**Product:** a small desk robot, driven over Wi-Fi

**Who and why**
- A student runs a live stream on which the chat votes where a small desk robot goes next.
- Viewers want to see it move after each vote. They also like to look at the boards and wires inside.

**What it must do**
- Drive forward and backward, and turn on the spot.
- Reach at least 0.5 m/s on a flat desk.
- Drive for 20 minutes on a fresh battery.
- When a wheel jams, neither rear up nor overheat its motors.
- Let the camera see into the body from the front.

**Size and mass**
- On the desk: at most 160 mm wide, 130 mm long and 100 mm high, ready to drive.
- At most 400 g with battery.

**Must fit**
- One 9 V block battery, 6LR61: 48.5 × 26.5 × 17.5 mm, with press studs 12.7 mm apart.
- The room's 2.4 GHz Wi-Fi.

**Handling**
- The battery is changed, and the power switched, without tools.
- Hands reach inside. The power inlet, the controller and its plugs must each bear a 30 N push.
- A motor's plug must bear 20 N, pushed in or pulled out.

**Environment**
- Dry indoor desk. No water, no slopes, no payload. No product standard applies to this private one-off.

**Volume and cost**
- One robot a year.
- A cheap product: hobby parts where they exist, and no tooling.
- Processes and suppliers are open.

**Design reasoning**

**What the votes ask of the drive**

Turning on the spot needs two wheels that are driven separately, both ways. A cheap hobby drive is the yellow TT gear motor: 48:1, 200 rpm at 6 V, 0.078 N m at stall and about 0.02 N m lasting. With its usual 65 mm wheel at a loaded 170 rpm it gives 170/60 × π × 0.065 = 0.58 m/s, enough for the 0.5 asked.

Two wheels need a third point on the desk. A second pair would scrub sideways in every turn. A caster is one more part to buy and fit. I let the box lean forward and slide on its floor instead. About a third of the 3 N weight, 1 N, rests on the nose. With friction of 0.4 that drags with 0.4 N, or 0.4 × 32.5 / 2 = 6.5 N mm at each wheel. In a turn the nose slides sideways, 76 mm ahead of the axle. With the wheels 111 mm apart, each needs 0.4 × 76 / 111 × 32.5 = 9 N mm. Both are under half of the lasting 20 N mm, so the caster goes.

**A nose that must stay down**

Driving forward, the motors' reaction lifts the nose. I put the weight's moment about the axle at 0.077 N m. Two motors at stall give 0.156, so a jam at full torque would rear the robot up. A tail skid would catch it, but the motors would still heat. I limit the current instead, which is meant to answer both.

A DRV8833 has an H-bridge for each motor and chops at a set current. A single transistor per motor would be simpler, but can't reverse. At 0.47 A a motor gives about 0.028 N m, and the pair 0.057. A jammed motor of 6 Ω then takes 0.47² × 6 = 1.3 W, against 6 W at a full ampere. At the limit's upper tolerance the pair gives 0.074 N m, so the margin is thin. Stops therefore coast, and the robot backs at half speed.

**Packing the box**

A TT motor is 70 mm long, so upright it would dictate the height. I lay it along each side wall with its can forward. The box measures 101.6 × 76.2 × 50.8 mm over the fingers, and 95.6 × 70.2 mm inside. The axle is 19 mm ahead of the rear wall, which leaves 1.7 mm behind the gearbox's end tab. Between the inner shaft ends 14.6 mm stays free for the motor leads.

The battery and the boards go above or ahead of the motors. The battery lies flat on the left gearbox, on hook-and-loop tape. Its top is then 48.8 mm up, 2 mm below the rim; on edge it would stand 7 mm above it. The controller, a bought ESP32 board with Wi-Fi, lies pins up against the right wall, and the driver board sits behind it over the right gearbox. The power board slopes across the nose with its switch, its barrel socket and a USB socket for the bench.

The plugs on the controller's pins reach nearly 63 mm, 12 mm above the rim. Taller walls would let the lid shut, but would hide what the viewers want to see. So the lid sets its rear fingers 1.4 mm into the rear wall's notches and lies on two leads, 18.5° open. Its front edge stands nearly 30 mm above the rim. It has no hinge: a hand lifts it and tips it back to reach the switch.

**Plywood with short fingers**

For one robot, laser-cut panels need no tooling. I take 5 mm plywood, which has room for countersunk heads. The fingers are 15 mm wide with 0.2 mm play, and hot glue holds them. The notches are only 3 mm deep, so every corner shows a 2 mm step. At the floor the step does a job: the underside stands 2 mm below the walls, and the robot slides on the floor's front fingers while the front wall's lower edge stays 1.7 mm off the desk. The box then leans 8.5°.

The motor shaft stands 9 mm out of its gearbox and the wall takes 5 of them. A wheel hub stopped by the wall would overlap the shaft by only 4 mm. A 14 mm hole lets the 11.25 mm hub in, and the overlap grows to 5.6 mm. The hole runs into a slot for the gearbox's peg. Two M3 × 30 screws hold each motor. Their heads are countersunk, because they lie behind a wheel that runs 2.4 mm from the wall.

**Holding the boards**

The power board and the controller need sloping seats at odd heights, which suits printing in PETG. The power rest is three pillars on the floor, joined by webs. The controller bracket carries the controller and the driver. It lies on the right gearbox, with two tenons and three screws in the wall. Its largest load is 30 N on the controller's front plug. The front rib leaves its boss 14 mm tall and 3 mm thick, about 21 mm from the push: 30 × 21 / (3 × 14² / 6) = 6.4 MPa, which is little against PETG's 45 MPa or so. The screws' hold in the print is less certain, and I'll test it.

Both made boards are two-layer FR4. Their small tapping screws enter the print directly. Their chips, the DRV8833 and the converter, aren't in the model yet.

**Current and leads**

With both motors at their limit, the block gives 2 × 0.47 A plus the controller's share, about 1.1 A. At 2 Ω inside it loses 2.2 V, and a fresh one still holds about 7 V. The controller takes 5 V, so a step-down converter on the power board feeds it. A 1.5 A fuse in the battery lead covers shorts.

All grounds meet on the power board. The driver's sockets have four, three and two poles, so a plug fits only its own kind. The two motor plugs can be swapped, which does no harm. Each motor has a capacitor across its tabs, and a clip on the floor takes the pull off its leads.

**Order of assembly**

The power rest and the lead clip go on the floor first. Each motor is screwed to its side panel, the right one followed by the bracket. I press the wheels on while the inner shaft end can still stand on a block. Then the sides and the ends are glued on, and the power board, driver, controller, battery and lid follow from above. The controller's USB socket faces the front wall, so it gets its first firmware before it goes in and later ones over Wi-Fi. To remove a motor, the wheel must come off first.

**Check against the brief**

- Forward, back, turn on the spot: met, with 9 N mm needed a wheel and 28 available; tyre scrub adds at most 2 × 13 / 111 × 32.5 = 8 N mm, at a friction of 1.
- Speed: 0.58 m/s on a fresh battery, by calculation. It falls as the block runs down; to be tested.
- 20 minutes of driving: I estimate 25; to be tested. The block is the weakest part of the supply.
- Jammed wheel: not shown. The motor takes 1.3 W, more at the upper tolerance, and its heat is to be tested with chocked tyres. The nose has an estimated 0.077 N m against 0.074 at worst, so the current limit must come down.
- View inside: met, with the lid's front edge nearly 30 mm up.
- Size: 137 mm wide over the tyres, about 118 mm long and 90 mm high at the lid's raised corner; met, with 160, 130 and 100 allowed.
- Mass: estimated at 305 to 335 g of the 400 allowed; met.
- 9 V block and Wi-Fi: met; the block lies 2 mm below the rim, and the ESP32 uses 2.4 GHz.
- Battery and switch without tools: met. The tape is peeled and the clip unsnapped, but the lid must be tipped back even to switch off.
- 30 N and 20 N by hand: to be tested, above all at the power rest's tall pillars.
- Cheap: not costed, but there is no tooling. Driver and step-down boards are sold ready made, so the two made ones miss the wish for hobby parts; bought ones must replace them.

Three weak spots stay open. The lid is loose and rests on wires; it needs a printed prop. The nose rubs on the desk; it needs a smooth pad. There is no brake or sensor, so each run is timed by the firmware; unless the student can confirm a rim round the desk, an edge sensor must be added.

design.py (build123d, millimetres) builds the pieces and their assembly, and ends with product, the parts list, where each made piece names the folder of its shop programs. Its other words: bodies: what moves as one, the first standing still; joins: how the copies of a body hold; joints: a tree, each at 0 in the pose drawn; after: joints that move first; holds_by: the pair that keeps a setting, or hand, or load; loose: taken away before the rest moves; couples: gears, screws, belts and cables; rolls: how it runs on the floor; cables: drawn only; order: each copy with the way it comes from, and how far; show: about six seconds of the product at work; along: threaded on before the wire is fixed; in_place: wound, tied or threaded where it sits; yearly: how many are made in a year; spec: the ratings, loads, sizes and flows of such a product; turn: leaves its place by turning; drives: what moves each axis. Part 1 of 2:

FILE: design.py
"""Two-wheel robot in a laser-cut plywood box. x is the robot's left, y its rear, z up."""
from math import acos, asin, atan2, cos, degrees, hypot, pi, radians, sin, tan

from build123d import *


ON_BASE = (Align.CENTER, Align.CENTER, Align.MIN)
UNDER = (Align.CENTER, Align.CENTER, Align.MAX)
INCH = 25.4

# ---- Box. Its own frame starts in the middle of the front face's lower edge.
BOX_L, BOX_W, BOX_H = 4 * INCH, 3 * INCH, 2 * INCH  # over the fingers
PLY = 5
NOTCH = 3  # shallower than the sheet is thick: each corner shows a step
FINGER = 0.6 * INCH
PLAY = 0.2  # of a finger in its notch
LONG_FINGERS, SHORT_FINGERS = 3, 2
IN_L, IN_W = BOX_L - 2 * NOTCH, BOX_W - 2 * NOTCH
WALL_X, MID_Y, REAR_Y = IN_W / 2, PLY + IN_L / 2, PLY + IN_L  # inner faces and middle
AXLE_Y, AXLE_Z = REAR_Y - 19, 19
HUB_HOLE, PEG_SLOT, SCREW_HOLE, SINK_D = 14, 4.5, 3.6, 7  # behind the wheel
LID_OPEN, LID_ROLL = 18.5, 3.5  # as the leads carry it
LID_SEAT = 1.4  # how far its rear fingers reach into the rear wall
LID_CLEAR, LID_OFF, LID_LIFT = 6, 30, 45  # by hand: lifted out of its notches, then taken off or tipped back

# ---- Wheel: hobby wheel 65 x 26 for TT gear motors
TYRE_D, TYRE_W, TYRE_GAP = 65, 26, 2.4
CROWN_SLOPE, SHOULDER = 0.04, 1.5
CROWN_FLAT = 2
CARCASS = 2
TREAD_DEEP = 1
DROPS, DROP_ROW = 20, 5.5
DROP_L, DROP_W, GROOVE = 11.5, 7.2, 1.3
SIPES, SIPE_L = 32, 3
RIM_D, SEAT_D, BARREL_D, LIP = 51, 48, 45, 1.2
SPOKES, SPOKE_ANGLE = 5, -8
SPOKE_TIP, SPOKE_TAPER, SPOKE_T = 5.5, 12, 3
SPOKE_SINK = (1, 2)  # below the lip, at the dish and at the rim
DISH_D, DISH_FLOOR_D, DISH_DEEP = 18, 9.5, 3
DIMPLE_D, DIMPLE_R = 1.5, 15
HUB_D, HUB_OUT, HUB_BORE = 11.25, 4, 5.3
WHEEL_X = WALL_X + PLY + TYRE_GAP + TYRE_W / 2  # the right wheel mirrors the left

# ---- TT gear motor 48:1: 70 x 22.5 x 18.8, all of its sizes
CASE_W, CASE_T, CASE_WALL = 22.5, 18.8, 1.3
CASE_NOSE, CASE_BACK, NECK_L, NECK_T = 11.3, 26.3, 11, 17.2
MOTOR_Z = CASE_T / 2  # the motor's axis and the shells' parting
SHAFT_D, SHAFT_FLATS, SHAFT_OUT = 5.4, 3.6, 9
MOUNT_X, MOUNT_PITCH, MOUNT_D = -20.5, 17.5, 3
PEG_X, PEG_D, PEG_H = -11, 4, 2
LUG_X, LUG_W = 14.3, 5.4
SHELL_SCREWS = [(-24, -6), (-24, 6)]
SHELL_SCREW_D, SHELL_SCREW_L, SHELL_HEAD_D, SHELL_HEAD_H = 2, 13, 3.4, 1.5
HOOK_X, HOOK_L, HOOK_W, STRAP_W, STRAP_T = -31, 2, 4, 8, 0.6
CAN_D, CAN_T, CAN_L, CAN_WALL, CAP_L = 20.2, 15.1, 20, 0.6, 5
VENT_L, VENT_W, VENT_PITCH = 5, 2, 6
BUSH_D, BUSH_L, CAP_BOSS_D, CAP_BOSS_L = 6.2, 1.6, 10, 1.7
CAN_END = CASE_BACK + CAN_L
CAP_END = CAN_END + CAP_L
ARMATURE_D, ARMATURE_L, ARMATURE_X = 12, 11, -36
TAB_X, TAB_Y, TAB_H = -CAN_END - 2, 5.5, 2.5
PIN_D, RUN = 2, 0.1  # gear pin and rotor shaft; running clearance
MODULE, CROWN_MODULE, BACKLASH = 0.5, 0.4, 0.12
STAGES = [(9, 36), (9, 36), (18, 27), (15, 30)]  # pinion and wheel, from the motor on
SHIFTS = [0.3, 0.4, 0, 0.2]  # of the pinions; the wheels take the opposite
PIN_X = -MODULE * sum(STAGES[1]) / 2
CROWN_Z, CROWN_ROOT_Z, CROWN_RING = 5.6, 6.9, (7, 8.3)
SECOND_Z, THIRD_Z, OUTPUT_Z = (8.5, 10.5), (11.9, 13.6), (14, 17)  # faces of the wheels
CROWN_TOP = 10.9
PINION_L = 4
SCREW_L, SCREW_HEAD_D, NUT_H = 30, 6.72, 4  # M3 through wall and gearbox
DISC_D, DISC_T, DISC_AT, LEG_D = 5, 2.4, 7, 0.5  # capacitor across the tabs

# ---- Battery: 9 V block 6LR61 with its snap clip
CELL_W, CELL_T, CELL_L = 26.5, 17.5, 46.2
STUD_H, STUD_D, STUD_SOCKET, STUD_PITCH = 2.3, 5.8, 8.6, 12.7
CLIP_W, CLIP_T, CLIP_H = 26, 13, 5.5
CELL_Y = 37.5
CELL_PAD = (17, 25, 1)  # hook and loop
FUSE_D, FUSE_L = 2.8, 7.1  # under the yellow tape
GEARBOX_TOP = AXLE_Z + CASE_W / 2
CELL_TOP = GEARBOX_TOP + CELL_PAD[2] + CELL_T
TAPE_T, TAPE_W, TAPE_NECK, TAPE_Y, TAPE_FOLD = 0.3, 12, 7, (6, 44), 10

# ---- Boards
PCB_T, PCB_R, PCB_HOLE = 1.6, 1.5, 2.5  # corners and screw holes of the two made boards
BOARD_GAP = 0.7  # to the walls
PITCH, PIN_SIDE, PIN_OUT, PIN_TAIL = 2.54, 0.64, 6, 1.5  # 0.1 inch headers
MCU_L, MCU_W, MCU_ROWS, MCU_PINS, MCU_FIRST_PIN = 51.5, 28.5, 25.4, 15, 9
MCU_Y, MCU_Z, MCU_PITCH, MCU_ROLL = 6.6, 51, 10, 8  # of its front corner at the right wall
MCU_HOLE_D, MCU_HOLE_GRID = 2.8, (23.5, 47)
MCU_HOLES = [((MCU_W + i * MCU_HOLE_GRID[0]) / 2, (MCU_L + j * MCU_HOLE_GRID[1]) / 2) for j in (-1, 1) for i in (-1, 1)]
RADIO, SHIELD, SHIELD_Y = (18, 25.5, 0.8), (16, 17.5, 2.4), 35.5
JUMPER_H = 14
POWER_PINS, KEY_PIN = (0, 1, 2), 2  # inner row: VIN, GND, and D13, which is clipped off as the plug's key
SIGNAL_PINS = (7, 8, 9, 10)
SUPPLY_L, SUPPLY_W = 35, 31
SUPPLY_X, SUPPLY_Z, SUPPLY_TILT = 28, 51, 25  # of its high edge
SUPPLY_HOLES = [(-11.5, 3.3), (-30.7, 3.3), (-18, 22)]
SWITCH_AT, USB_Y, USB_DEEP = (-4.4, 5), 19.5, 9
SWITCH_W, SWITCH_H, SWITCH_OUT, STEM, SWITCH_TRAVEL = 5.8, 7, 10, 2.8, 2
SWITCH_GRID, SWITCH_HOLE = (2, 4.5), 0.9  # six pins
SWITCH_LIP, STEM_FOOT, FOOT_H = 0.7, 3.8, 1
JACK_W, JACK_H, JACK_L, JACK_AXIS, JACK_MOUTH, JACK_FRONT, JACK_BLOCK = 9, 11, 14.5, 6.5, 6.4, 13.7, 3.5  # DC socket 5.5 x 2.1
JACK_AT = (-26.5, SUPPLY_W - JACK_FRONT)  # of its centre pin's tab
JACK_TABS, JACK_TAB, JACK_SLOT = [(0, 0, 0), (0, -6, 0), (4.7, -3, 90)], (2.4, 0.4), (3, 1)  # x, y and turn of each; sizes
TAIL = 3.5  # of switch and socket, below the board's top
BARREL_PLUG_D, BARREL_PLUG_L, JACK_PIN_D = 5.5, 9.5, 2  # DC plug 5.5 x 2.1
GRIP_D, GRIP_L, TAIL_Y, TAIL_H = 8, 14, 10.5, 7.5
OUTLETS, WIRE_PITCH, WIRE_HOLE = {"9 V": (-21.5, 3.3), "5 V": (-7.4, 27.7)}, 4, 0.7  # plus; its ground lies down the slope
DRIVER_W, DRIVER_L, DRIVER_Y, DRIVER_LIFT = 30, 38, 80, 6  # over the right gearbox
DRIVER_HOLES = [(i * (DRIVER_W / 2 - 3.2), j * (DRIVER_L / 2 - 3.2)) for j in (-1, 1) for i in (-1, 1)]
# Poles, middle and turn. A plug fits only a socket of its own kind; the motors' two do no harm if swapped
SOCKETS = {"signals": (4, (-3, 6), 0), "supply": (3, (0, -14.5), 0), "left motor": (2, (10.5, -8.3), 90), "right motor": (2, (10.5, 0.3), 90)}
XH_ENDS, XH_W, XH_H, XH_PITCH, XH_WALL, XH_HOLE, XH_MATED = 4.9, 5.75, 7, 2.5, 0.8, 1, 9.8  # JST XH
XH_OFF = -0.525  # the shroud's middle, beside the pins; the slotted wall is the nearer one

BOARD_SCREW_D, BOARD_SCREW_L, BOARD_HEAD_D, BOARD_HEAD_H = 2.2, 6.5, 4.2, 1.8  # pan-head tapping screw
POST_D, POST_PILOT = 5, 1.75
MOUNT_SCREW_D, MOUNT_SCREW_L, MOUNT_HEAD_D = 2.5, 12, 5  # countersunk, through the plywood
MOUNT_HOLE, MOUNT_SINK, MOUNT_PILOT = 2.8, 5.2, 2
BOSS_W, BOSS_L = 5.5, 9
TIP_ROOM, LEAD_IN = 0.7, 0.3  # under a screw's tip; chamfer
UNDER_BOARD = 3.4  # left free for parts and solder tails
WEB, RAIL, RIB, DECK_T = 1.6, 4.5, 3, 3.5
RIB_YS, DECK_Y = (8, 54), (52, 98.5)
WINDOW_X, WINDOW_YS = (12, 25.5), [(57, 65.5), (71, 88)]  # the front one clears the gearbox's nut
WALL_SCREWS = [(14, 9.5), (50, BOSS_W / 2), (91.5, BOSS_W / 2)]  # y, and height over the gearbox
TENON_L, TENON_YS, TENON_PLAY = 10, (32, 75), 0.4

# ---- Leads
LEAD_D, CRIMP = 1.4, 2  # 26 AWG; how deep a lead sits in its plug
GRIP = 0.03  # by which sprung contacts are tighter than their pins
TWIN = 1.6  # between leads that run side by side
BAND_L, BAND_FLAG = 9, 6
KEEPER_W, KEEPER_L, KEEPER_T, KEEPER_Y = 14, 8, 1, 59  # clip for the motor leads


# ======== Plywood panels: flat, as they lie on the laser
def finger_places(count):
    """Middles of the fingers along an edge."""
    return [(2 * k - count + 1) * FINGER for k in range(count)]


def make_left_panel():
    axle = AXLE_Y - MID_Y
    with BuildPart() as panel:
        with BuildSketch():
            with Locations((0, BOX_H / 2)):
                Rectangle(IN_L, BOX_H)
                Rectangle(BOX_L, FINGER - PLAY)  # a finger into each end panel
            with Locations(*[(x, y) for x in finger_places(LONG_FINGERS) for y in (0, BOX_H)]):
                Rectangle(FINGER, 2 * NOTCH, mode=Mode.SUBTRACT)
        extrude(amount=PLY)
        with BuildSketch(), Locations((axle, AXLE_Z)):
            Circle(HUB_HOLE / 2)
            with Locations((PEG_X / 2, 0)):
                SlotCenterToCenter(-PEG_X, PEG_SLOT)  # takes the TT gear motor's peg
        extrude(amount=PLY, mode=Mode.SUBTRACT)
        with Locations((axle + MOUNT_X, AXLE_Z, PLY)), GridLocations(0, MOUNT_PITCH, 1, 2):
            CounterSinkHole(SCREW_HOLE / 2, SINK_D / 2, counter_sink_angle=90)  # the TT gear motor's M3 pattern; the heads clear the rim
    return panel.part


def make_right_panel():
    left = make_left_panel()
    with BuildPart() as panel:
        add(left)
        mirror(about=Plane.YZ, mode=Mode.REPLACE)
        with Locations(*[(MID_Y - y, GEARBOX_TOP + DECK_T / 2) for y in TENON_YS]):
            Box(TENON_L + TENON_PLAY, DECK_T + TENON_PLAY, PLY, align=ON_BASE, mode=Mode.SUBTRACT)  # mortises for the controller bracket
        with Locations(*[(MID_Y - y, GEARBOX_TOP + z, PLY) for y, z in WALL_SCREWS]):
            CounterSinkHole(MOUNT_HOLE / 2, MOUNT_SINK / 2, counter_sink_angle=90)
    return panel.part


def make_end_panel():
    with BuildPart() as panel:
        with BuildSketch():
            with Locations((0, BOX_H / 2)):
                Rectangle(BOX_W, BOX_H)
                with GridLocations(BOX_W, 0, 2, 1):
                    Rectangle(2 * NOTCH, FINGER, mode=Mode.SUBTRACT)
            with Locations(*[(x, y) for x in finger_places(SHORT_FINGERS) for y in (0, BOX_H)]):
                Rectangle(FINGER, 2 * NOTCH, mode=Mode.SUBTRACT)
        extrude(amount=PLY)
    return panel.part


def deck_outline():
    """Of floor and lid alike; x runs to the rear, y across."""
    with BuildSketch() as deck:
        Rectangle(IN_L - PLAY, IN_W - PLAY)
        with Locations(*[(x, 0) for x in finger_places(LONG_FINGERS)]):
            Rectangle(FINGER - PLAY, BOX_W)
        with Locations(*[(0, y) for y in finger_places(SHORT_FINGERS)]):
            Rectangle(BOX_L, FINGER - PLAY)
    return deck.sketch


def make_floor():
    """Its underside, on which the nose slides, is at z = PLY."""
    with BuildPart() as panel:
        extrude(deck_outline(), amount=PLY)
        with Locations(*[(y - MID_Y, x, PLY) for x, y in REST_SCREWS]):
            CounterSinkHole(MOUNT_HOLE / 2, MOUNT_SINK / 2, counter_sink_angle=90)  # for the power rest
    return panel.part


def make_lid():
    with BuildPart() as panel:
        extrude(deck_outline(), amount=PLY)
    return panel.part


def pilots(frame, places, diameter, depth):
    """Blind holes with a lead-in, down from each place, in the frame of a mount."""
    with BuildPart() as holes:
        with Locations(*[frame.inverse() * at for at in places]):
            Cylinder(diameter / 2, depth + TIP_ROOM, align=UNDER)
            Cone(diameter / 2, diameter / 2 + LEAD_IN, LEAD_IN, align=UNDER)
    return holes.part


def make_power_rest():
    """Three pillars on the floor, joined by webs. The power board is screwed onto their sloping heads."""
    seats = [spot(REST.inverse() * at, 0, 0, 0) for at in SUPPLY_SEATS]
    high, low, rear = seats
    board = Plane(REST.inverse() * SUPPLY_SEATS[0])
    half, slope = POST_D / 2, tan(radians(SUPPLY_TILT))
    holes = [pilots(REST, SUPPLY_SEATS, POST_PILOT, BOARD_SCREW_L - PCB_T), pilots(REST, REST_SEATS, MOUNT_PILOT, MOUNT_SCREW_L - PLY)]
    with BuildPart() as rest:
        with BuildSketch():  # webs
            with Locations((low.X, low.Y)):
                Rectangle(high.X - low.X, WEB, align=(Align.MIN, Align.CENTER))
            with Locations((rear.X, low.Y)):
                Rectangle(WEB, rear.Y - low.Y, align=(Align.CENTER, Align.MIN))
        extrude(amount=high.Z)
        split(bisect_by=board.offset(-UNDER_BOARD), keep=Keep.BOTTOM)
        with BuildSketch(*[Plane.XZ.offset(-seat.Y).shift_origin((seat.X, seat.Y, seat.Z)) for seat in seats]):  # pillars
            Polygon((-half, -high.Z), (half, -high.Z), (half, -2 * POST_D), (POST_D, -POST_D), (POST_D, 0), (half, half * slope),
                    (-half, -half * slope), align=None)
        extrude(amount=half, both=True)
        split(bisect_by=Plane.XY, keep=Keep.TOP)
        with Locations(*[(x - REST.position.X, y - REST.position.Y) for x, y in REST_SCREWS]):
            Box(BOSS_W, BOSS_W + 1, BOSS_L, align=ON_BASE)  # heels for the screws through the floor
        add(holes, mode=Mode.SUBTRACT)
    return rest.part


def make_controller_bracket():
    """Lies on the right gearbox, tenoned and screwed to the wall at x = 0. Controller and driver are screwed onto its posts."""
    front, width, height = PLY + BOARD_GAP, BOARD_GAP + DRIVER_W, MCU_Z - GEARBOX_TOP
    mcu_seats, driver_seats = [[BRACKET.inverse() * at for at in seats] for seats in (MCU_SEATS, DRIVER_SEATS)]
    holes = [pilots(BRACKET, MCU_SEATS + DRIVER_SEATS, POST_PILOT, BOARD_SCREW_L - PCB_T), pilots(BRACKET, WALL_SEATS, MOUNT_PILOT, MOUNT_SCREW_L - PLY)]
    with BuildPart() as bracket:
        with BuildSketch():  # under the controller: a rail along the wall, a rib to each inner post, and the front screw's boss
            with Locations((0, front)):
                Rectangle(RAIL, RIB_YS[1] - front, align=Align.MIN)
                Rectangle(BOSS_L, WALL_SCREWS[0][0] + BOSS_W / 2 - front, align=Align.MIN)
            with Locations(*[(0, y) for y in RIB_YS]):
                Rectangle(mcu_seats[1].position.X, RIB, align=(Align.MIN, Align.CENTER))
        extrude(amount=height)
        split(bisect_by=Plane(mcu_seats[0]).offset(-UNDER_BOARD), keep=Keep.BOTTOM)
        with BuildSketch():  # deck under the driver
            with Locations((0, DECK_Y[0])):
                Rectangle(width, DECK_Y[1] - DECK_Y[0], align=Align.MIN)
            for start, end in WINDOW_YS:
                with Locations((WINDOW_X[0], start)):
                    RectangleRounded(WINDOW_X[1] - WINDOW_X[0], end - start, 1.5, align=Align.MIN, mode=Mode.SUBTRACT)
        extrude(amount=DECK_T)
        with Locations(*[(0, y) for y, _ in WALL_SCREWS[1:]]):
            Box(BOSS_L, BOSS_W, BOSS_W, align=(Align.MIN, Align.CENTER, Align.MIN))
        with Locations(*mcu_seats, *driver_seats):
            Cylinder(POST_D / 2, height, align=UNDER)
        with Locations((0, front)):
            Box(width, IN_L, height, align=Align.MIN, mode=Mode.INTERSECT)  # flat on the gearbox and the wall
        with BuildSketch() as tenons:
            with Locations(*[(0, y) for y in TENON_YS]):
                Rectangle(PLY - TENON_PLAY, TENON_L, align=(Align.MAX, Align.CENTER))
            chamfer(tenons.vertices().group_by(Axis.X)[0], 2 * LEAD_IN)
        extrude(amount=DECK_T)
        add(holes, mode=Mode.SUBTRACT)
    return bracket.part


def pointed_screw(diameter, length, head, top):
    """A screw that cuts its own thread, with a cross recess. head: its outline from the shank up to the top."""
    with BuildPart() as screw:
        with BuildSketch(Plane.XZ):
            Polygon((0, top), (0, -length), (0.2, -length), (diameter / 2, diameter - length), *head, align=None)
        revolve(axis=Axis.Z)
        with Locations((0, 0, top)), PolarLocations(0, 2, angular_range=180):
            Box(diameter, 0.5, 0.9, align=UNDER, mode=Mode.SUBTRACT)
    return screw.part


def make_board_screw():
    rim = BOARD_HEAD_D / 2
    return pointed_screw(BOARD_SCREW_D, BOARD_SCREW_L, [(BOARD_SCREW_D / 2, 0), (rim, 0), (rim, 1), (1.4, BOARD_HEAD_H)], BOARD_HEAD_H)


def make_mount_screw():
    return pointed_screw(MOUNT_SCREW_D, MOUNT_SCREW_L, [(MOUNT_SCREW_D / 2, (MOUNT_SCREW_D - MOUNT_HEAD_D) / 2), (MOUNT_HEAD_D / 2, 0)], 0)


# ======== Wheel: axis z, outer face toward +z
def crown_radius(z):
    return TYRE_D / 2 - CROWN_SLOPE * max(abs(z) - CROWN_FLAT / 2, 0)


def teardrop(length, width):
    """Round at +x, pointed at -x."""
    r, centre = width / 2, (length - width) / 2
    turn = acos(r / (length - r))
    with BuildSketch() as drop:
        with Locations((centre, 0)):
            Circle(r)
        Polygon((-length / 2, 0), (centre - r * cos(turn), -r * sin(turn)), (centre - r * cos(turn), r * sin(turn)), align=None)
    return drop.sketch


def tread_planes(count, z):
    """Planes that touch the crown at z, with x round the tyre."""
    first = Plane(origin=(crown_radius(z), 0, z), x_dir=(0, 1, 0), z_dir=(1, 0, 0))
    return [Rot(0, 0, 360 * k / count) * first.location for k in range(count)]


def make_tyre():
    half = TYRE_W / 2
    r_edge, bead, inner = crown_radius(half), half - LIP, half - LIP - CARCASS
    with BuildPart() as tyre:
        with BuildSketch(Plane.XZ) as section:
            side = [(TYRE_D / 2, CROWN_FLAT / 2), (r_edge, half), (RIM_D / 2, half), (RIM_D / 2, bead), (SEAT_D / 2, bead)]
            Polygon(*side, *[(r, -z) for r, z in reversed(side)], align=None)
            fillet([v for v in section.vertices() if abs(v.X - r_edge) < 0.01], SHOULDER)
            with Locations((SEAT_D / 2, 0)):
                RectangleRounded(2 * (r_edge - CARCASS) - SEAT_D, 2 * inner, CARCASS, mode=Mode.SUBTRACT)  # room for the liner
            with Locations((TYRE_D / 2, 0)):
                Rectangle(TREAD_DEEP, GROOVE / 2, mode=Mode.SUBTRACT)  # centre groove
        revolve(axis=Axis.Z)
        ring = teardrop(DROP_L, DROP_W) - Pos(0.7 * GROOVE, 0) * teardrop(DROP_L - 3.4 * GROOVE, DROP_W - 2 * GROOVE)
        groove = extrude(ring, amount=TREAD_DEEP, both=True, mode=Mode.PRIVATE)
        with Locations(*tread_planes(DROPS, DROP_ROW), *tread_planes(DROPS, -DROP_ROW)):
            add(groove, mode=Mode.SUBTRACT)
        sipe = extrude(sipe_outline(), amount=TREAD_DEEP, both=True, mode=Mode.PRIVATE)
        with Locations(*tread_planes(SIPES, half), *tread_planes(SIPES, -half)):
            add(sipe, mode=Mode.SUBTRACT)
    return tyre.part


def sipe_outline():
    with BuildSketch() as sipe:
        SlotOverall(2 * SIPE_L, GROOVE, rotation=90)
    return sipe.sketch


def make_tyre_liner():
    with BuildPart() as liner:
        with BuildSketch(Plane.XZ) as section:
            with Locations((SEAT_D / 2, 0)):
                Rectangle(crown_radius(TYRE_W / 2) - CARCASS - SEAT_D / 2, TYRE_W - 2 * (LIP + CARCASS), align=(Align.MIN, Align.CENTER))
            fillet(section.vertices().group_by(Axis.X)[-1], CARCASS)
        revolve(axis=Axis.Z)
    return liner.part


def make_rim():
    half = TYRE_W / 2
    face, tip = half - SPOKE_SINK[0], half - SPOKE_SINK[1]
    hub_end, shaft_end = -half - HUB_OUT, WALL_X + SHAFT_OUT - WHEEL_X
    root = SPOKE_TIP / 2 + BARREL_D / 2 * tan(radians(SPOKE_TAPER))
    with BuildPart() as rim:
        with BuildSketch(Plane.XZ):  # spoke disc, dish and hub
            Polygon((0, hub_end), (HUB_D / 2 - 0.5, hub_end), (HUB_D / 2, hub_end + 0.5), (HUB_D / 2, face - DISH_DEEP - SPOKE_T),
                    (DISH_D / 2 + 1, face - SPOKE_T), (SEAT_D / 2, tip - SPOKE_T), (SEAT_D / 2, tip), (DIMPLE_R + DIMPLE_D, face),
                    (DISH_D / 2, face), (DISH_FLOOR_D / 2, face - DISH_DEEP), (0, face - DISH_DEEP), align=None)
        revolve(axis=Axis.Z)
        with BuildSketch() as star:
            with PolarLocations(0, SPOKES, SPOKE_ANGLE):
                Polygon((0, -root), (BARREL_D / 2, -SPOKE_TIP / 2), (RIM_D / 2, -SPOKE_TIP / 2), (RIM_D / 2, SPOKE_TIP / 2),
                        (BARREL_D / 2, SPOKE_TIP / 2), (0, root), align=None)
            fillet(star.vertices().sort_by_distance((0, 0, 0))[:SPOKES], 3)
        extrude(amount=TYRE_W, both=True, mode=Mode.INTERSECT)
        with BuildSketch(Plane.XZ):  # barrel with a lip for each bead; the outer lip is stepped
            Polygon((BARREL_D / 2, -half), (RIM_D / 2, -half), (RIM_D / 2, LIP - half), (SEAT_D / 2, LIP - half), (SEAT_D / 2, half - LIP),
                    (RIM_D / 2, half - LIP), (RIM_D / 2, half), (RIM_D / 2 - 1, half), (RIM_D / 2 - 1.3, half - 0.4),
                    (BARREL_D / 2 + 0.4, half - 0.4), (BARREL_D / 2, half - 0.8), align=None)
        revolve(axis=Axis.Z)
        with Locations((0, 0, face)), PolarLocations(DIMPLE_R, SPOKES, SPOKE_ANGLE):
            Hole(DIMPLE_D / 2, depth=1)
        with BuildSketch(Plane.XY.offset(hub_end)):  # socket 5.3 x 3.6: grips the TT shaft's 5.4 and is driven by its flats
            Circle(HUB_BORE / 2)
            Rectangle(SHAFT_FLATS, SHAFT_D, mode=Mode.INTERSECT)
        extrude(amount=shaft_end - hub_end, mode=Mode.SUBTRACT)
        with Locations((0, 0, hub_end)):
            Cone(SHAFT_D / 2 + 0.3, SHAFT_FLATS / 2 - 0.2, 0.6, align=ON_BASE, mode=Mode.SUBTRACT)  # lead-in
    return rim.part


# ======== TT gear motor: shaft along z, peg face on z = 0, motor toward -x. All of it
def across_motor(x):
    """The plane across the motor's axis at x."""
    return Plane(origin=(x, 0, MOTOR_Z), x_dir=(0, 1, 0), z_dir=(1, 0, 0))


def flatted(diameter, flats):
    with BuildSketch() as section:
        Circle(diameter / 2)
        Rectangle(diameter, flats, mode=Mode.INTERSECT)
    return section.sketch


def gear_case():
    """Both shells as one."""
    length, middle = CASE_NOSE + CASE_BACK, (CASE_NOSE - CASE_BACK) / 2
    mounts = [(MOUNT_X, side * MOUNT_PITCH / 2) for side in (-1, 1)]
    with BuildPart() as case:
        with BuildSketch() as outline:
            with Locations((middle, 0)):
                Rectangle(length, CASE_W)
            fillet(outline.vertices().group_by(Axis.X)[-1], 5)
        extrude(amount=CASE_T)
        with BuildSketch(Plane.XY.offset(CASE_WALL)) as room:
            with Locations((middle, 0)):
                Rectangle(length - 2 * CASE_WALL, CASE_W - 2 * CASE_WALL)
            fillet(room.vertices().group_by(Axis.X)[-1], 5 - CASE_WALL)
            with Locations(*mounts, *SHELL_SCREWS):
                Circle(2.4, mode=Mode.SUBTRACT)  # screw pillars
        extrude(amount=CASE_T - 2 * CASE_WALL, mode=Mode.SUBTRACT)
        cradle = flatted(CASE_W - 0.2, NECK_T) - flatted(CAN_D, CAN_T)
        extrude(across_motor(-CASE_BACK) * cradle, amount=-NECK_L)
        with Locations(across_motor(-CASE_BACK)):
            Cylinder(BUSH_D / 2, 2 * BUSH_L, mode=Mode.SUBTRACT)
        with Locations((HOOK_X, 0, MOTOR_Z)), Locations((0, 0, (NECK_T + CASE_T) / 4), (0, 0, -(NECK_T + CASE_T) / 4)):
            Box(HOOK_L, HOOK_W, (CASE_T - NECK_T) / 2)  # hooks for the strap
        with Locations((0, 0, CASE_WALL)):
            Cylinder(4, SECOND_Z[0] - RUN - CASE_WALL, align=ON_BASE)  # bearing boss, carries the second gear
        with Locations((PIN_X, 0, CASE_WALL)):
            Cylinder(2.2, CROWN_Z - RUN - CASE_WALL, align=ON_BASE)  # carries the crown gear
        with Locations((PIN_X, 0, CROWN_Z - RUN)):
            Cylinder(CROWN_RING[1] + 0.15, SECOND_Z[0] - CROWN_Z, align=ON_BASE, mode=Mode.SUBTRACT)
        with Locations((PEG_X, 0)):
            Cylinder(PEG_D / 2, PEG_H, align=UNDER)
        with Locations((PIN_X, 0, MOTOR_Z)):
            Cylinder(PIN_D / 2, CASE_T - 1, mode=Mode.SUBTRACT)
        with Locations((0, 0, CASE_T)):
            Hole((SHAFT_D + RUN) / 2)
            with Locations(*mounts):
                Hole(MOUNT_D / 2)
            with Locations(*SHELL_SCREWS):
                CounterBoreHole(SHELL_SCREW_D / 2, SHELL_HEAD_D / 2 + RUN, SHELL_HEAD_H, depth=SHELL_HEAD_H + SHELL_SCREW_L + 1)
    return case.part


def make_gearbox_base():
    with BuildPart() as base:
        add(gear_case())
        split(bisect_by=Plane.XY.offset(MOTOR_Z), keep=Keep.BOTTOM)
        with Locations((LUG_X, 0, MOTOR_Z)):
            Box(2 * (LUG_X - CASE_NOSE), LUG_W, 2.5, align=UNDER)  # end tab
            Hole(1.5)
    return base.part


def make_gearbox_cover():
    with BuildPart() as cover:
        add(gear_case())
        split(bisect_by=Plane.XY.offset(MOTOR_Z), keep=Keep.TOP)
    return cover.part


def make_shell_screw():
    with BuildPart() as screw:
        Cylinder(SHELL_SCREW_D / 2, SHELL_SCREW_L, align=UNDER)
        Cylinder(SHELL_HEAD_D / 2, SHELL_HEAD_H - 0.2, align=ON_BASE)
        with Locations((0, 0, SHELL_HEAD_H)), PolarLocations(0, 2, angular_range=180):
            Box(2, 0.5, 1, align=UNDER, mode=Mode.SUBTRACT)
    return screw.part


def make_motor_can():
    with BuildPart() as can:
        extrude(across_motor(-CASE_BACK) * flatted(CAN_D, CAN_T), amount=-CAN_L)
        bore = flatted(CAN_D - 2 * CAN_WALL, CAN_T - 2 * CAN_WALL)
        extrude(across_motor(-CAN_END) * bore, amount=CAN_L - CAN_WALL, mode=Mode.SUBTRACT)
        with BuildSketch(Plane.XY.offset(MOTOR_Z)), Locations((ARMATURE_X, 0)), GridLocations(0, VENT_PITCH, 1, 2):
            SlotOverall(VENT_L, VENT_W)
        extrude(amount=CAN_T, mode=Mode.SUBTRACT)  # vents in one flat
        with Locations(across_motor(-CASE_BACK)):
            Cylinder(BUSH_D / 2, BUSH_L, align=ON_BASE)  # front bush
            Cylinder((PIN_D + RUN) / 2, 2 * BUSH_L, mode=Mode.SUBTRACT)
    return can.part


def make_motor_magnet():
    with BuildPart() as magnet:
        with BuildSketch(across_motor(ARMATURE_X)):
            Circle(CAN_D / 2 - CAN_WALL)
            Circle(ARMATURE_D / 2 + 0.4, mode=Mode.SUBTRACT)
            Rectangle(CAN_D, ARMATURE_D - 1, align=(Align.MIN, Align.CENTER), mode=Mode.INTERSECT)
        extrude(amount=ARMATURE_L / 2 + 1, both=True)
    return magnet.part


def make_motor_cap():
    with BuildPart() as cap:
        extrude(across_motor(-CAN_END) * flatted(CAN_D, CAN_T), amount=-CAP_L)
        fillet(cap.faces().sort_by(Axis.X)[0].edges(), 1)
        with Locations(across_motor(-CAP_END)):
            Cylinder(CAP_BOSS_D / 2, CAP_BOSS_L, align=UNDER)  # rear bush
            Cylinder((PIN_D + RUN) / 2, 2 * CAP_L, mode=Mode.SUBTRACT)
        with Locations(across_motor(-CAN_END)):
            Cylinder(ARMATURE_D / 2, CAP_L - 1.5, align=UNDER, mode=Mode.SUBTRACT)  # brush room
    return cap.part


def make_motor_terminal():
    with BuildPart() as terminal:
        Box(0.4, 2, TAB_H, align=ON_BASE)
        with Locations(Plane.YZ), Locations((0, TAB_H - 1)):
            Hole(0.5)
    return terminal.part


def make_motor_strap():
    reach = HOOK_X + 2 * HOOK_L + CAP_END
    with BuildPart() as strap:
        with Locations((-CAP_END - STRAP_T, 0, MOTOR_Z)):
            Box(reach + STRAP_T, STRAP_W, NECK_T + 2 * STRAP_T, align=(Align.MIN, Align.CENTER, Align.CENTER))
        with Locations((-CAP_END, 0, MOTOR_Z)):
            Box(reach, STRAP_W, NECK_T, align=(Align.MIN, Align.CENTER, Align.CENTER), mode=Mode.SUBTRACT)
        with Locations(across_motor(-CAP_END)):
            Cylinder(CAP_BOSS_D / 2 + 2, STRAP_T, align=UNDER)  # ring round the rear bush
            Cylinder(CAP_BOSS_D / 2 + RUN, STRAP_T, align=UNDER, mode=Mode.SUBTRACT)
        with Locations((HOOK_X, 0, MOTOR_Z)):
            Box(HOOK_L, HOOK_W + 2 * RUN, CASE_T, mode=Mode.SUBTRACT)
    return strap.part


def make_rotor():
    nose = PIN_X - CROWN_RING[0]
    with BuildPart() as rotor:
        with BuildSketch(across_motor(ARMATURE_X)):  # three poles
            Circle(ARMATURE_D / 2)
            with PolarLocations(ARMATURE_D / 2, 3):
                Rectangle(ARMATURE_D / 2, 1.5, mode=Mode.SUBTRACT)
        extrude(amount=ARMATURE_L / 2, both=True)
        with Locations(across_motor(nose)):
            Cylinder(PIN_D / 2, CAP_END + 1 + nose, align=UNDER)
        with Locations(across_motor(-CAN_END)):
            Cylinder(2, 2 * (CAP_L - 1.5 - RUN))  # commutator
        with Locations(across_motor(-CASE_BACK - CAN_WALL - RUN)):
            Cylinder(1.6, 1, align=UNDER)  # thrust collar
    return rotor.part


def teeth(stage, wheel):
    """Involute outline of a stage's pinion (0) or wheel (1); a pinion has a tooth on +x, a wheel a gap."""
    count, module = STAGES[stage][wheel], MODULE if stage else CROWN_MODULE
    shift, pressure = SHIFTS[stage] * (-1 if wheel else 1), radians(20)
    pitch = module * count / 2
    base, tip, root = pitch * cos(pressure), pitch + module * (0.9 + shift), pitch - module * (1.25 - shift)
    involute = lambda a: tan(a) - a
    thick = module * (pi / 2 + 2 * shift * tan(pressure)) - BACKLASH / 2
    half = lambda r: thick / (2 * pitch) + involute(pressure) - involute(acos(min(base / r, 1)))
    flank = (root, (root + tip) / 2, tip)
    at = lambda r, side, turn=0: (r * cos(turn + side * half(r)), r * sin(turn + side * half(r)))
    with BuildLine() as tooth:
        ThreePointArc(*[at(r, -1) for r in flank])
        Line(at(tip, -1), at(tip, 1))
        ThreePointArc(*[at(r, 1) for r in reversed(flank)])
        Line(at(root, 1), at(root, -1, 2 * pi / count))
    return Face(Wire([edge.rotate(Axis.Z, 360 * (k + wheel / 2) / count) for k in range(count) for edge in tooth.edges()]))


def make_motor_pinion():
    with BuildPart() as pinion:
        extrude(across_motor(PIN_X - CROWN_RING[0] + 0.2) * Rot(0, 0, -90) * teeth(0, 0), amount=PINION_L, dir=(-1, 0, 0))
        with Locations(across_motor(PIN_X - CROWN_RING[0])):
            Cylinder(PIN_D / 2, 2 * PINION_L, mode=Mode.SUBTRACT)
    return pinion.part


def make_crown_gear():
    count = STAGES[0][1]
    with BuildPart() as gear:
        with Locations((0, 0, CROWN_Z)):
            Cylinder(CROWN_RING[1], CROWN_ROOT_Z - CROWN_Z, align=ON_BASE)
        with BuildSketch(*[Rot(0, 0, 360 * (k + 0.5) / count) * Plane.YZ.offset(CROWN_RING[0]).location for k in range(count)]):
            with Locations((0, CROWN_ROOT_Z)):
                Trapezoid(0.75, 2 * CROWN_MODULE, 70, align=(Align.CENTER, Align.MIN))
        extrude(amount=CROWN_RING[1] - CROWN_RING[0] - RUN)
        extrude(Pos(0, 0, CROWN_ROOT_Z) * teeth(1, 0), amount=CROWN_TOP - CROWN_ROOT_Z)
        Hole((PIN_D + RUN) / 2)
    return gear.part


def make_second_gear():
    with BuildPart() as gear:
        extrude(Pos(0, 0, SECOND_Z[0]) * teeth(1, 1), amount=SECOND_Z[1] - SECOND_Z[0])
        extrude(Pos(0, 0, SECOND_Z[1]) * Rot(0, 0, 180) * teeth(2, 0), amount=OUTPUT_Z[0] - RUN - SECOND_Z[1])
        Hole((SHAFT_D + RUN) / 2)
    return gear.part


def make_third_gear():
    with BuildPart() as gear:
        extrude(Pos(0, 0, THIRD_Z[0]) * teeth(2, 1), amount=THIRD_Z[1] - THIRD_Z[0])
        extrude(Pos(0, 0, THIRD_Z[1]) * teeth(3, 0), amount=CASE_T - CASE_WALL - RUN - THIRD_Z[1])
        with Locations((0, 0, THIRD_Z[0])):
            Cylinder(2, THIRD_Z[0] - CROWN_TOP - RUN, align=UNDER)
        Hole((PIN_D + RUN) / 2)
    return gear.part


def make_gear_pin():
    with BuildPart() as pin:
        with Locations((0, 0, MOTOR_Z)):
            Cylinder(PIN_D / 2, CASE_T - 1)
    return pin.part


def make_output_shaft():
    with BuildPart() as shaft:
        extrude(Pos(0, 0, -SHAFT_OUT) * Rot(0, 0, 90) * flatted(SHAFT_D, SHAFT_FLATS), amount=CASE_T + 2 * SHAFT_OUT)
        chamfer(shaft.edges().group_by(Axis.Z)[0] + shaft.edges().group_by(Axis.Z)[-1], 0.3)
        with Locations((0, 0, MOTOR_Z)):
            Cylinder(SHAFT_D / 2, CASE_T + 1)  # round in its bearings
        extrude(Pos(0, 0, OUTPUT_Z[0]) * teeth(3, 1), amount=OUTPUT_Z[1] - OUTPUT_Z[0])
        with Locations((0, 0, OUTPUT_Z[1])):
            Cylinder(3.5, CASE_T - CASE_WALL - RUN - OUTPUT_Z[1], align=ON_BASE)  # thrust collar
    return shaft.part


def make_motor_screw():  # ISO 10642 M3
    head = SCREW_HEAD_D / 2
    with BuildPart() as screw:
        with BuildSketch(Plane.XZ):
            Polygon((0, 0), (0, -SCREW_L), (1.2, -SCREW_L), (1.5, 0.3 - SCREW_L), (1.5, 1.5 - head), (head, 0), align=None)
        revolve(axis=Axis.Z)
        with BuildSketch():
            RegularPolygon(1, 6, major_radius=False)
        extrude(amount=-1.1, mode=Mode.SUBTRACT)
    return screw.part


def make_motor_capacitor():
    """Lies over the strap; its legs end on the tabs, at x = 0."""
    with BuildPart() as capacitor:
        with Locations((DISC_AT, 0, DISC_T / 3)):
            Cylinder(DISC_D / 2, DISC_T)
        fillet(capacitor.edges().filter_by(GeomType.CIRCLE), 1)
        for y in (-TAB_Y, TAB_Y):
            with BuildLine():
                FilletPolyline((0, y, 0), (2, y, 0), (DISC_AT - 0.5, y / 5, DISC_T / 3), radius=1)
            with BuildSketch(Plane.YZ), Locations((y, 0)):
                Circle(LEG_D / 2)
            sweep()
    return capacitor.part


def make_lock_nut():  # ISO 10511 M3
    with BuildPart() as nut:
        with BuildSketch():
            RegularPolygon(2.75, 6, major_radius=False)
        extrude(amount=2.4)
        Cylinder(2.6, NUT_H, align=ON_BASE)
        chamfer(nut.edges().group_by(Axis.Z)[-1], 0.4)
        Hole(1.5)
    return nut.part


# ======== Battery: stands on z = 0, terminals up
def make_battery():
    with BuildPart() as battery:
        with BuildSketch():
            RectangleRounded(CELL_W, CELL_T, 2.2)
        extrude(amount=CELL_L)
        chamfer(battery.edges().group_by(Axis.Z)[0] + battery.edges().group_by(Axis.Z)[-1], 0.5)
        with BuildSketch(Plane.XY.offset(CELL_L)):
            with Locations((STUD_PITCH / 2, 0)):
                Circle(STUD_D / 2)  # plus
            with Locations((-STUD_PITCH / 2, 0)):
                RegularPolygon(STUD_SOCKET / 2, 6)  # minus
                Circle(STUD_D / 2, mode=Mode.SUBTRACT)
        extrude(amount=STUD_H)
    return battery.part


def make_battery_clip():
    with BuildPart() as clip:
        with BuildSketch():
            RectangleRounded(CLIP_W, CLIP_T, 4)
        extrude(amount=CLIP_H)
        fillet(clip.edges().group_by(Axis.Z)[-1], 1.2)
        with BuildSketch():  # the 6LR61's press studs
            with Locations((STUD_PITCH / 2, 0)):
                Circle((STUD_D - GRIP) / 2)
            with Locations((-STUD_PITCH / 2, 0)):
                Circle(STUD_SOCKET / 2 + RUN)
                Circle((STUD_D + GRIP) / 2, mode=Mode.SUBTRACT)
        extrude(amount=STUD_H, mode=Mode.SUBTRACT)
        with Locations(Location((CLIP_W / 2, 0, CLIP_H / 2), (0, 90, 0))), GridLocations(TWIN, 0, 2, 1):
            Hole(LEAD_D / 2, depth=CRIMP)
    return clip.part


def make_battery_pad():
    with BuildPart() as pad:
        Box(*CELL_PAD, align=ON_BASE)
    return pad.part


def make_fuse():
    with BuildPart() as fuse:
        Cylinder(FUSE_D / 2, FUSE_L)
        fillet(fuse.edges().filter_by(GeomType.CIRCLE), 0.5)
    return fuse.part


def make_battery_tape():
    """Lies on the battery's front end, and is folded down on the wall ahead of it."""
    front, rear = TAPE_Y[0] - CELL_Y, TAPE_Y[1] - CELL_Y
    with BuildPart() as tape:
        with BuildSketch():
            Polygon((0, front), (0, rear - 3), (-TAPE_W, rear), (-TAPE_W, 0.5), (-TAPE_NECK, 0), (-TAPE_NECK, front), align=None)
        extrude(amount=TAPE_T, dir=(0, 0, 1))
        with Locations((0, front, 0)):
            Box(TAPE_T, -front - 1, TAPE_FOLD, align=(Align.MAX, Align.MIN, Align.MAX))
    return tape.part


# ======== Controller: pin side on z = 0, origin at the front corner by the wall, USB end at y = 0
def mcu_pin(row, k):
    return (MCU_W / 2 + row * MCU_ROWS / 2, MCU_FIRST_PIN + k * PITCH)


MCU_PIN_PLACES = [mcu_pin(row, k) for row in (-1, 1) for k in range(MCU_PINS)]


def make_controller_board():
    with BuildPart() as board:
        with BuildSketch():
            RectangleRounded(MCU_W, MCU_L, 2, align=Align.MIN)
            with Locations(*MCU_HOLES):
                Circle(MCU_HOLE_D / 2, mode=Mode.SUBTRACT)
        extrude(amount=-PCB_T)
        with Locations((0, 0, -PCB_T)), Locations(*MCU_PIN_PLACES):
            Box(PIN_SIDE, PIN_SIDE, PIN_TAIL, align=UNDER)  # solder tails
        with Locations((MCU_W / 2, 0, -PCB_T)):  # parts underneath
            with Locations((0, MCU_L - RADIO[1] / 2)):
                Box(*RADIO, align=UNDER)  # radio module with its aerial
            with Locations((4, 19)):
                Box(6.5, 3.5, 1.6, align=UNDER)  # 3.3 V regulator
            with Locations((-3, 13)):
                Box(5, 5, 0.9, align=UNDER)  # USB bridge
            with Locations((-7, 4), (7, 4)):
                Box(3, 4, 2, align=UNDER)  # reset and boot buttons
        with Locations(*[mcu_pin(row, (MCU_PINS - 1) / 2) for row in (-1, 1)]):
            Box(PITCH, MCU_PINS * PITCH, PITCH, align=ON_BASE)  # header bars
    return board.part


def make_controller_pins():
    with BuildPart() as pins:
        with Locations((0, 0, PITCH)), Locations(*[at for at in MCU_PIN_PLACES if at != mcu_pin(1, KEY_PIN)]):
            Box(PIN_SIDE, PIN_SIDE, PIN_OUT, align=ON_BASE)
    return pins.part


def make_radio_shield():
    with BuildPart() as shield:
        Box(*SHIELD, align=UNDER)
    return shield.part


def usb_socket(width, height, depth):
    """A USB shell lying on z = 0, its mouth at y = 0."""
    with BuildPart() as socket:
        with BuildSketch(Plane.XZ) as mouth:
            Rectangle(width, height, align=(Align.CENTER, Align.MIN))
            chamfer(mouth.vertices().group_by(Axis.Y)[0], height / 4)
        extrude(amount=-depth)
        offset(amount=-0.3, openings=socket.faces().sort_by(Axis.Y)[0])
        with Locations((0, depth - 0.3, 0.6 * height)):
            Box(0.65 * width, depth - 1.5, height / 4, align=(Align.CENTER, Align.MAX, Align.CENTER))  # tongue
    return socket.part


def make_controller_usb():  # micro-B
    return usb_socket(7.5, 2.6, 5.5)


def jumper_housing(pins, key=None):
    """For a run of 0.1 inch header pins, the first at the origin. The key's way is blocked."""
    ways = [(0, (k - pins[0]) * PITCH) for k in pins if k != key]
    with BuildPart() as plug:
        with Locations((0, -PITCH / 2)):
            Box(PITCH, len(pins) * PITCH, JUMPER_H, align=(Align.CENTER, Align.MIN, Align.MIN))
        with Locations(*ways):
            Box(PIN_SIDE - GRIP, PIN_SIDE - GRIP, PIN_OUT + 0.5, align=ON_BASE, mode=Mode.SUBTRACT)  # for a 0.64 square pin
            Cone(0.8, 0.3, 0.5, align=ON_BASE, mode=Mode.SUBTRACT)
            with Locations((0, 0, JUMPER_H)):
                Hole(LEAD_D / 2, depth=CRIMP)
            with Locations((PITCH / 2, 0, JUMPER_H / 2 + 1)):
                Box(0.6, 1.4, 3, mode=Mode.SUBTRACT)  # latch window
    return plug.part


def make_jumper_plug():
    return jumper_housing(POWER_PINS, KEY_PIN)


def make_signal_jumper():
    return jumper_housing(SIGNAL_PINS)


# ======== Power board: underside on z = 0, origin at the high front corner, sloping down toward -x
def make_power_board():
    with BuildPart() as board:
        with BuildSketch():
            RectangleRounded(SUPPLY_L, SUPPLY_W, PCB_R, align=(Align.MAX, Align.MIN))
            with Locations(*SUPPLY_HOLES):
                Circle(PCB_HOLE / 2, mode=Mode.SUBTRACT)
            with Locations(SWITCH_AT), GridLocations(*SWITCH_GRID, 3, 2):
                Circle(SWITCH_HOLE / 2, mode=Mode.SUBTRACT)
            with Locations(Location(JACK_AT, 180)), Locations(*[Location((x, y), turn) for x, y, turn in JACK_TABS]):
                SlotOverall(*JACK_SLOT, mode=Mode.SUBTRACT)
            with Locations(*OUTLETS.values()), Locations((0, 0), (-WIRE_PITCH, 0)):
                Circle(WIRE_HOLE / 2, mode=Mode.SUBTRACT)
        extrude(amount=PCB_T)
    return board.part


def make_power_jack():
    """Its mouth is toward -y."""
    back, (side, ahead, _) = JACK_L - JACK_FRONT, JACK_TABS[2]
    with BuildPart() as jack:
        with Locations((0, -JACK_FRONT)):
            Box(JACK_W, JACK_BLOCK, JACK_H, align=(Align.CENTER, Align.MIN, Align.MIN))
        with Locations((0, back)):
            Box(JACK_W, JACK_L - 1, JACK_AXIS, align=(Align.CENTER, Align.MAX, Align.MIN))
        with Locations(Location((0, back, JACK_AXIS), (90, 0, 0))):
            Cylinder(0.9 * (JACK_H - JACK_AXIS), JACK_L - 1, align=ON_BASE)  # round back
        with Locations(Location((0, -JACK_FRONT, JACK_AXIS), (90, 0, 0))):
            Cylinder(JACK_MOUTH / 2, BARREL_PLUG_L, align=UNDER, mode=Mode.SUBTRACT)
        with Locations((side, ahead)):
            Box(2 * JACK_TAB[1], JACK_TAB[0], 2 * TAIL, mode=Mode.SUBTRACT)  # room for the side tab
    return jack.part


def make_jack_contacts():
    with BuildPart() as contacts:
        with Locations(Location((0, BARREL_PLUG_L - JACK_FRONT, JACK_AXIS), (90, 0, 0))):
            Cylinder(JACK_PIN_D / 2, BARREL_PLUG_L - 1, align=ON_BASE)  # centre pin
        fillet(contacts.edges().group_by(Axis.Y)[0], 0.3 * JACK_PIN_D)
        with Locations(*[Location((x, y), turn) for x, y, turn in JACK_TABS[:2]]):
            Box(*JACK_TAB, TAIL, align=UNDER)
        with Locations(Location(JACK_TABS[2][:2], JACK_TABS[2][2])):
            Box(*JACK_TAB, 2 * TAIL)
    return contacts.part


def make_power_switch():
    with BuildPart() as switch:
        Box(SWITCH_W, SWITCH_W, SWITCH_H, align=ON_BASE)
        chamfer(switch.edges().group_by(Axis.Z)[-1], 0.3)
        with Locations((0, 0, 0.4 * SWITCH_H)), GridLocations(0, SWITCH_W, 1, 2):
            Box(0.4 * SWITCH_W, 0.4, 1.4, mode=Mode.SUBTRACT)  # windows where the housing snaps on its base
        with Locations((0, 0, SWITCH_H)):
            Box(STEM + 2 * RUN, STEM + 2 * RUN, SWITCH_LIP, align=UNDER, mode=Mode.SUBTRACT)
        with Locations((0, 0, SWITCH_H - SWITCH_LIP)):  # room for the button's foot
            Box(STEM_FOOT + 2 * RUN, STEM_FOOT + 2 * RUN, SWITCH_TRAVEL + FOOT_H + 2 * RUN, align=UNDER, mode=Mode.SUBTRACT)
        with GridLocations(*SWITCH_GRID, 3, 2):
            Box(0.6, 0.3, TAIL, align=UNDER)
    return switch.part


def make_power_button():
    """In the switch's frame; the switch's lip holds its foot in."""
    low = SWITCH_H - SWITCH_LIP - FOOT_H - RUN / 2
    with BuildPart() as button:
        with Locations((0, 0, low)):
            Box(STEM_FOOT, STEM_FOOT, FOOT_H, align=ON_BASE)
            Box(STEM, STEM, SWITCH_OUT - low, align=ON_BASE)
        chamfer(button.edges().group_by(Axis.Z)[-1], 0.3)
    return button.part


def make_power_usb():  # mini-B
    return usb_socket(7.7, 3.6, USB_DEEP)


def make_barrel_plug():
    """Angled DC plug: barrel toward -y, the leads leave upward."""
    with BuildPart() as plug:
        with Locations(Rot(90, 0, 0)):
            Cylinder(BARREL_PLUG_D / 2, BARREL_PLUG_L, align=ON_BASE)
            Cylinder(GRIP_D / 2, GRIP_L, align=UNDER)
        chamfer(plug.edges().filter_by(GeomType.CIRCLE).group_by(Axis.Y)[0], 0.4)
        fillet(plug.edges().filter_by(GeomType.CIRCLE).group_by(Axis.Y)[-1], 0.8)
        with Locations((0, TAIL_Y)):
            Cone(2.8, 2.2, TAIL_H, align=ON_BASE)
            with Locations((0, 0, TAIL_H)), GridLocations(TWIN, 0, 2, 1):
                Hole(LEAD_D / 2, depth=CRIMP)
        with Locations(Rot(90, 0, 0)):
            Cylinder((JACK_PIN_D - GRIP) / 2, BARREL_PLUG_L, align=ON_BASE, mode=Mode.SUBTRACT)  # its sprung fork grips the centre pin
    return plug.part


def make_driver_board():
    with BuildPart() as board:
        with BuildSketch():
            RectangleRounded(DRIVER_W, DRIVER_L, PCB_R)
            with Locations(*DRIVER_HOLES):
                Circle(PCB_HOLE / 2, mode=Mode.SUBTRACT)
            for poles, middle, turn in SOCKETS.values():
                with Locations(Location(middle, turn)), GridLocations(XH_PITCH, 0, poles, 1):
                    Circle(XH_HOLE / 2, mode=Mode.SUBTRACT)
        extrude(amount=PCB_T)
    return board.part

def xh_socket(poles):
    """JST XH: pole 1 toward -x, two slots in the wall toward +y."""
    span = (poles - 1) * XH_PITCH
    with BuildPart() as socket:
        with Locations((0, XH_OFF)):
            Box(span + XH_ENDS, XH_W, XH_H, align=ON_BASE)
            with Locations((0, 0, 2)):
                Box(span + XH_ENDS - 2 * XH_WALL, XH_W - 2 * XH_WALL, XH_H, align=ON_BASE, mode=Mode.SUBTRACT)
        chamfer(socket.faces().sort_by(Axis.Z)[-1].inner_wires()[0].edges(), 0.3)
        with Locations((0, XH_OFF + XH_W / 2, 3)), GridLocations(span, 0, 2, 1):
            Box(1.5, 3 * XH_WALL, XH_H, align=ON_BASE, mode=Mode.SUBTRACT)
        with Locations((0, 0, -PCB_T - PIN_TAIL)), GridLocations(XH_PITCH, 0, poles, 1):
            Box(PIN_SIDE, PIN_SIDE, PCB_T + PIN_TAIL + XH_H - 1, align=ON_BASE)
    return socket.part


def xh_plug(poles):
    """Its two ribs enter only the slots of a socket with as many poles."""
    span = (poles - 1) * XH_PITCH
    with BuildPart() as plug:
        with Locations((0, XH_OFF, 2)):
            Box(span + XH_ENDS - 2 * XH_WALL, XH_W - 2 * XH_WALL, XH_MATED - 2, align=ON_BASE)
        chamfer(plug.edges().group_by(Axis.Z)[0], 0.3)
        with Locations((0, XH_OFF, XH_MATED)):
            Box(span + XH_ENDS, XH_W - XH_WALL, 0.8, align=UNDER)  # finger grip
        with Locations((0, XH_OFF + XH_W / 2 - XH_WALL, 3.2)), GridLocations(span, 0, 2, 1):
            Box(1.3, XH_WALL, XH_H - 3, align=ON_BASE)
        with GridLocations(XH_PITCH, 0, poles, 1):
            Box(PIN_SIDE - GRIP, PIN_SIDE - GRIP, XH_H - 1, align=ON_BASE, mode=Mode.SUBTRACT)
            with Locations((0, 0, XH_MATED)):
                Hole(LEAD_D / 2, depth=CRIMP)
    return plug.part


def make_driver_socket():
    return xh_socket(SOCKETS["left motor"][0])


def make_driver_plug():
    return xh_plug(SOCKETS["left motor"][0])


def make_supply_socket():
    return xh_socket(SOCKETS["supply"][0])


def make_supply_plug():
    return xh_plug(SOCKETS["supply"][0])


def make_signal_socket():
    return xh_socket(SOCKETS["signals"][0])


def make_signal_plug():
    return xh_plug(SOCKETS["signals"][0])


# ======== Places, in the box's frame
def place(origin, x_dir, z_dir):
    return Plane(origin=origin, x_dir=x_dir, z_dir=z_dir).location


def spot(at, *point):
    return (at * Pos(*point)).position


NOSE = (AXLE_Y - PLY + NOTCH, AXLE_Z + PLY - NOTCH)  # from the axle to the floor's front fingers, which slide on the table
NOSE_DOWN = degrees(asin(TYRE_D / 2 / hypot(*NOSE)) - atan2(NOSE[1], NOSE[0]))
BOX = Location((0, 0, TYRE_D / 2), (NOSE_DOWN, 0, 0)) * Pos(0, -AXLE_Y, -AXLE_Z)
SIDES = (1, -1)  # left, right
MOTORS = [place((s * WALL_X, AXLE_Y, AXLE_Z), (0, 1, 0), (-s, 0, 0)) for s in SIDES]
MOUNTS = [m * Pos(MOUNT_X, s * MOUNT_PITCH / 2) for m in MOTORS for s in SIDES]
TERMINALS = [m * Pos(TAB_X, s * TAB_Y, MOTOR_Z + CAN_T / 2) for m in MOTORS for s in SIDES]
CAPACITORS = [m * Pos(TAB_X + 0.2, 0, MOTOR_Z + CAN_T / 2 + TAB_H - LEG_D / 2) for m in MOTORS]
WHEELS = [place((s * WHEEL_X, AXLE_Y, AXLE_Z), (0, 1, 0), (s, 0, 0)) for s in SIDES]
HEEL_X = 1.5 * FINGER - PLAY / 2  # the corner of the lid's left rear finger, on which it stands
HEEL = Pos(HEEL_X - PLAY / 2, REAR_Y + LID_SEAT, BOX_H - NOTCH) * Rot(0, LID_ROLL, 0)
LID = HEEL * Rot(-LID_OPEN, 0, 0) * Location((-HEEL_X, -BOX_L / 2, 0), (0, 0, 90))
CELL = place((WALL_X - CELL_W / 2, CELL_Y, CELL_TOP - CELL_T / 2), (-1, 0, 0), (0, 1, 0))
MCU = Location((BOARD_GAP - WALL_X, MCU_Y, MCU_Z - PCB_T), (-MCU_PITCH, 0, 0)) * Rot(0, MCU_ROLL, 0) * Pos(0, 0, PCB_T)
POWER_JUMPER, SIGNAL_JUMPER = MCU * Pos(*mcu_pin(1, POWER_PINS[0]), PITCH), MCU * Pos(*mcu_pin(-1, SIGNAL_PINS[0]), PITCH)
SUPPLY = Location((SUPPLY_X, PLY + BOARD_GAP, SUPPLY_Z), (0, -SUPPLY_TILT, 0))  # its part side
SWITCH_PLACE, JACK_PLACE = SUPPLY * Pos(*SWITCH_AT), SUPPLY * Location(JACK_AT, 180)
PLUG = SUPPLY * Location((JACK_AT[0], SUPPLY_W, JACK_AXIS), (0, SUPPLY_TILT, 0))
DRIVER = Pos(BOARD_GAP + DRIVER_W / 2 - WALL_X, DRIVER_Y, GEARBOX_TOP + DRIVER_LIFT)
SOCKET_PLACES = {name: DRIVER * Location((*middle, PCB_T), (0, 0, turn)) for name, (_, middle, turn) in SOCKETS.items()}
MOTOR_SOCKETS = [SOCKET_PLACES["left motor"], SOCKET_PLACES["right motor"]]
PAD_X = WALL_X - CASE_T / 2
# Seats: where a screw enters a printed mount, z pointing out of it
BRACKET, REST = Pos(-WALL_X, 0, GEARBOX_TOP), Pos(0, PLY, NOTCH)
MCU_SEATS, SUPPLY_SEATS = [[board * Pos(x, y, -PCB_T) for x, y in holes] for board, holes in ((MCU, MCU_HOLES), (SUPPLY, SUPPLY_HOLES))]
DRIVER_SEATS = [DRIVER * Pos(x, y) for x, y in DRIVER_HOLES]
WALL_SEATS = [BRACKET * Location((0, y, z), (0, -90, 0)) for y, z in WALL_SCREWS]
REST_SCREWS = [(at.position.X, at.position.Y + way * BOSS_W) for at, way in zip(SUPPLY_SEATS, (1, 1, -1))]  # behind or ahead of each pillar
REST_SEATS = [Location((x, y, NOTCH), (180, 0, 0)) for x, y in REST_SCREWS]


# ======== Leads: each is a list of corners in the box's frame
def under_lid(x, y):
    """Where a lead at x, y bears on the lid."""
    return Plane(LID).offset(-LEAD_D / 2).intersect(Axis((x, y, 0), (0, 0, 1)))


def from_outlet(name, pole, rise):
    """pole: 0 plus, 1 ground. The bare end is soldered through the power board."""
    x, y = OUTLETS[name]
    return [spot(SUPPLY, x - pole * WIRE_PITCH, y, z) for z in (0, rise)]


def from_jumper(jumper, way, rise):
    return [spot(jumper, 0, way * PITCH, JUMPER_H + z) for z in (-CRIMP, rise)]


def to_driver(socket, pole, rise):
    """Poles count from 1, as on the board."""
    return [spot(SOCKET_PLACES[socket], (pole - (SOCKETS[socket][0] + 1) / 2) * XH_PITCH, 0, XH_MATED + z) for z in (rise, -CRIMP)]


def motor_lead(terminal, lane, socket, pole):
    """Inward from a motor's tab, down through the clip on the floor, and up over the driver's edge."""
    tab, (top, end) = spot(TERMINALS[terminal], 0, 0, TAB_H), to_driver(socket, pole, 5.5)
    x, z = lane * TWIN, NOTCH + KEEPER_T + LEAD_D / 2
    return [tab, (x, tab.Y, tab.Z), (x, tab.Y + 10, z), (x, top.Y - 3, z), (x, top.Y, z + 9), (top.X + 9.5, top.Y, top.Z), top, end]


def battery_lead(side):
    """Up from the barrel plug, through the yellow tape, and round into the clip."""
    apart = side * TWIN / 2
    tail, top = [spot(PLUG, apart, TAIL_Y, TAIL_H + z) for z in (-CRIMP, 9)]
    clip = spot(CELL, CLIP_W / 2 - CRIMP, 0, CELL_L + CLIP_H / 2 - apart)
    return [tail, top, *[spot(BAND, (side - 1) * BESIDE_FUSE / 2, 0, z) for z in (-13, 16)], (apart + 2.5, clip.Y, clip.Z), clip]


BAND = place((5.5, 65, 50), (1, 0, 0), (0, 2, -3))  # the fuse's axis
BESIDE_FUSE = (FUSE_D + LEAD_D) / 2
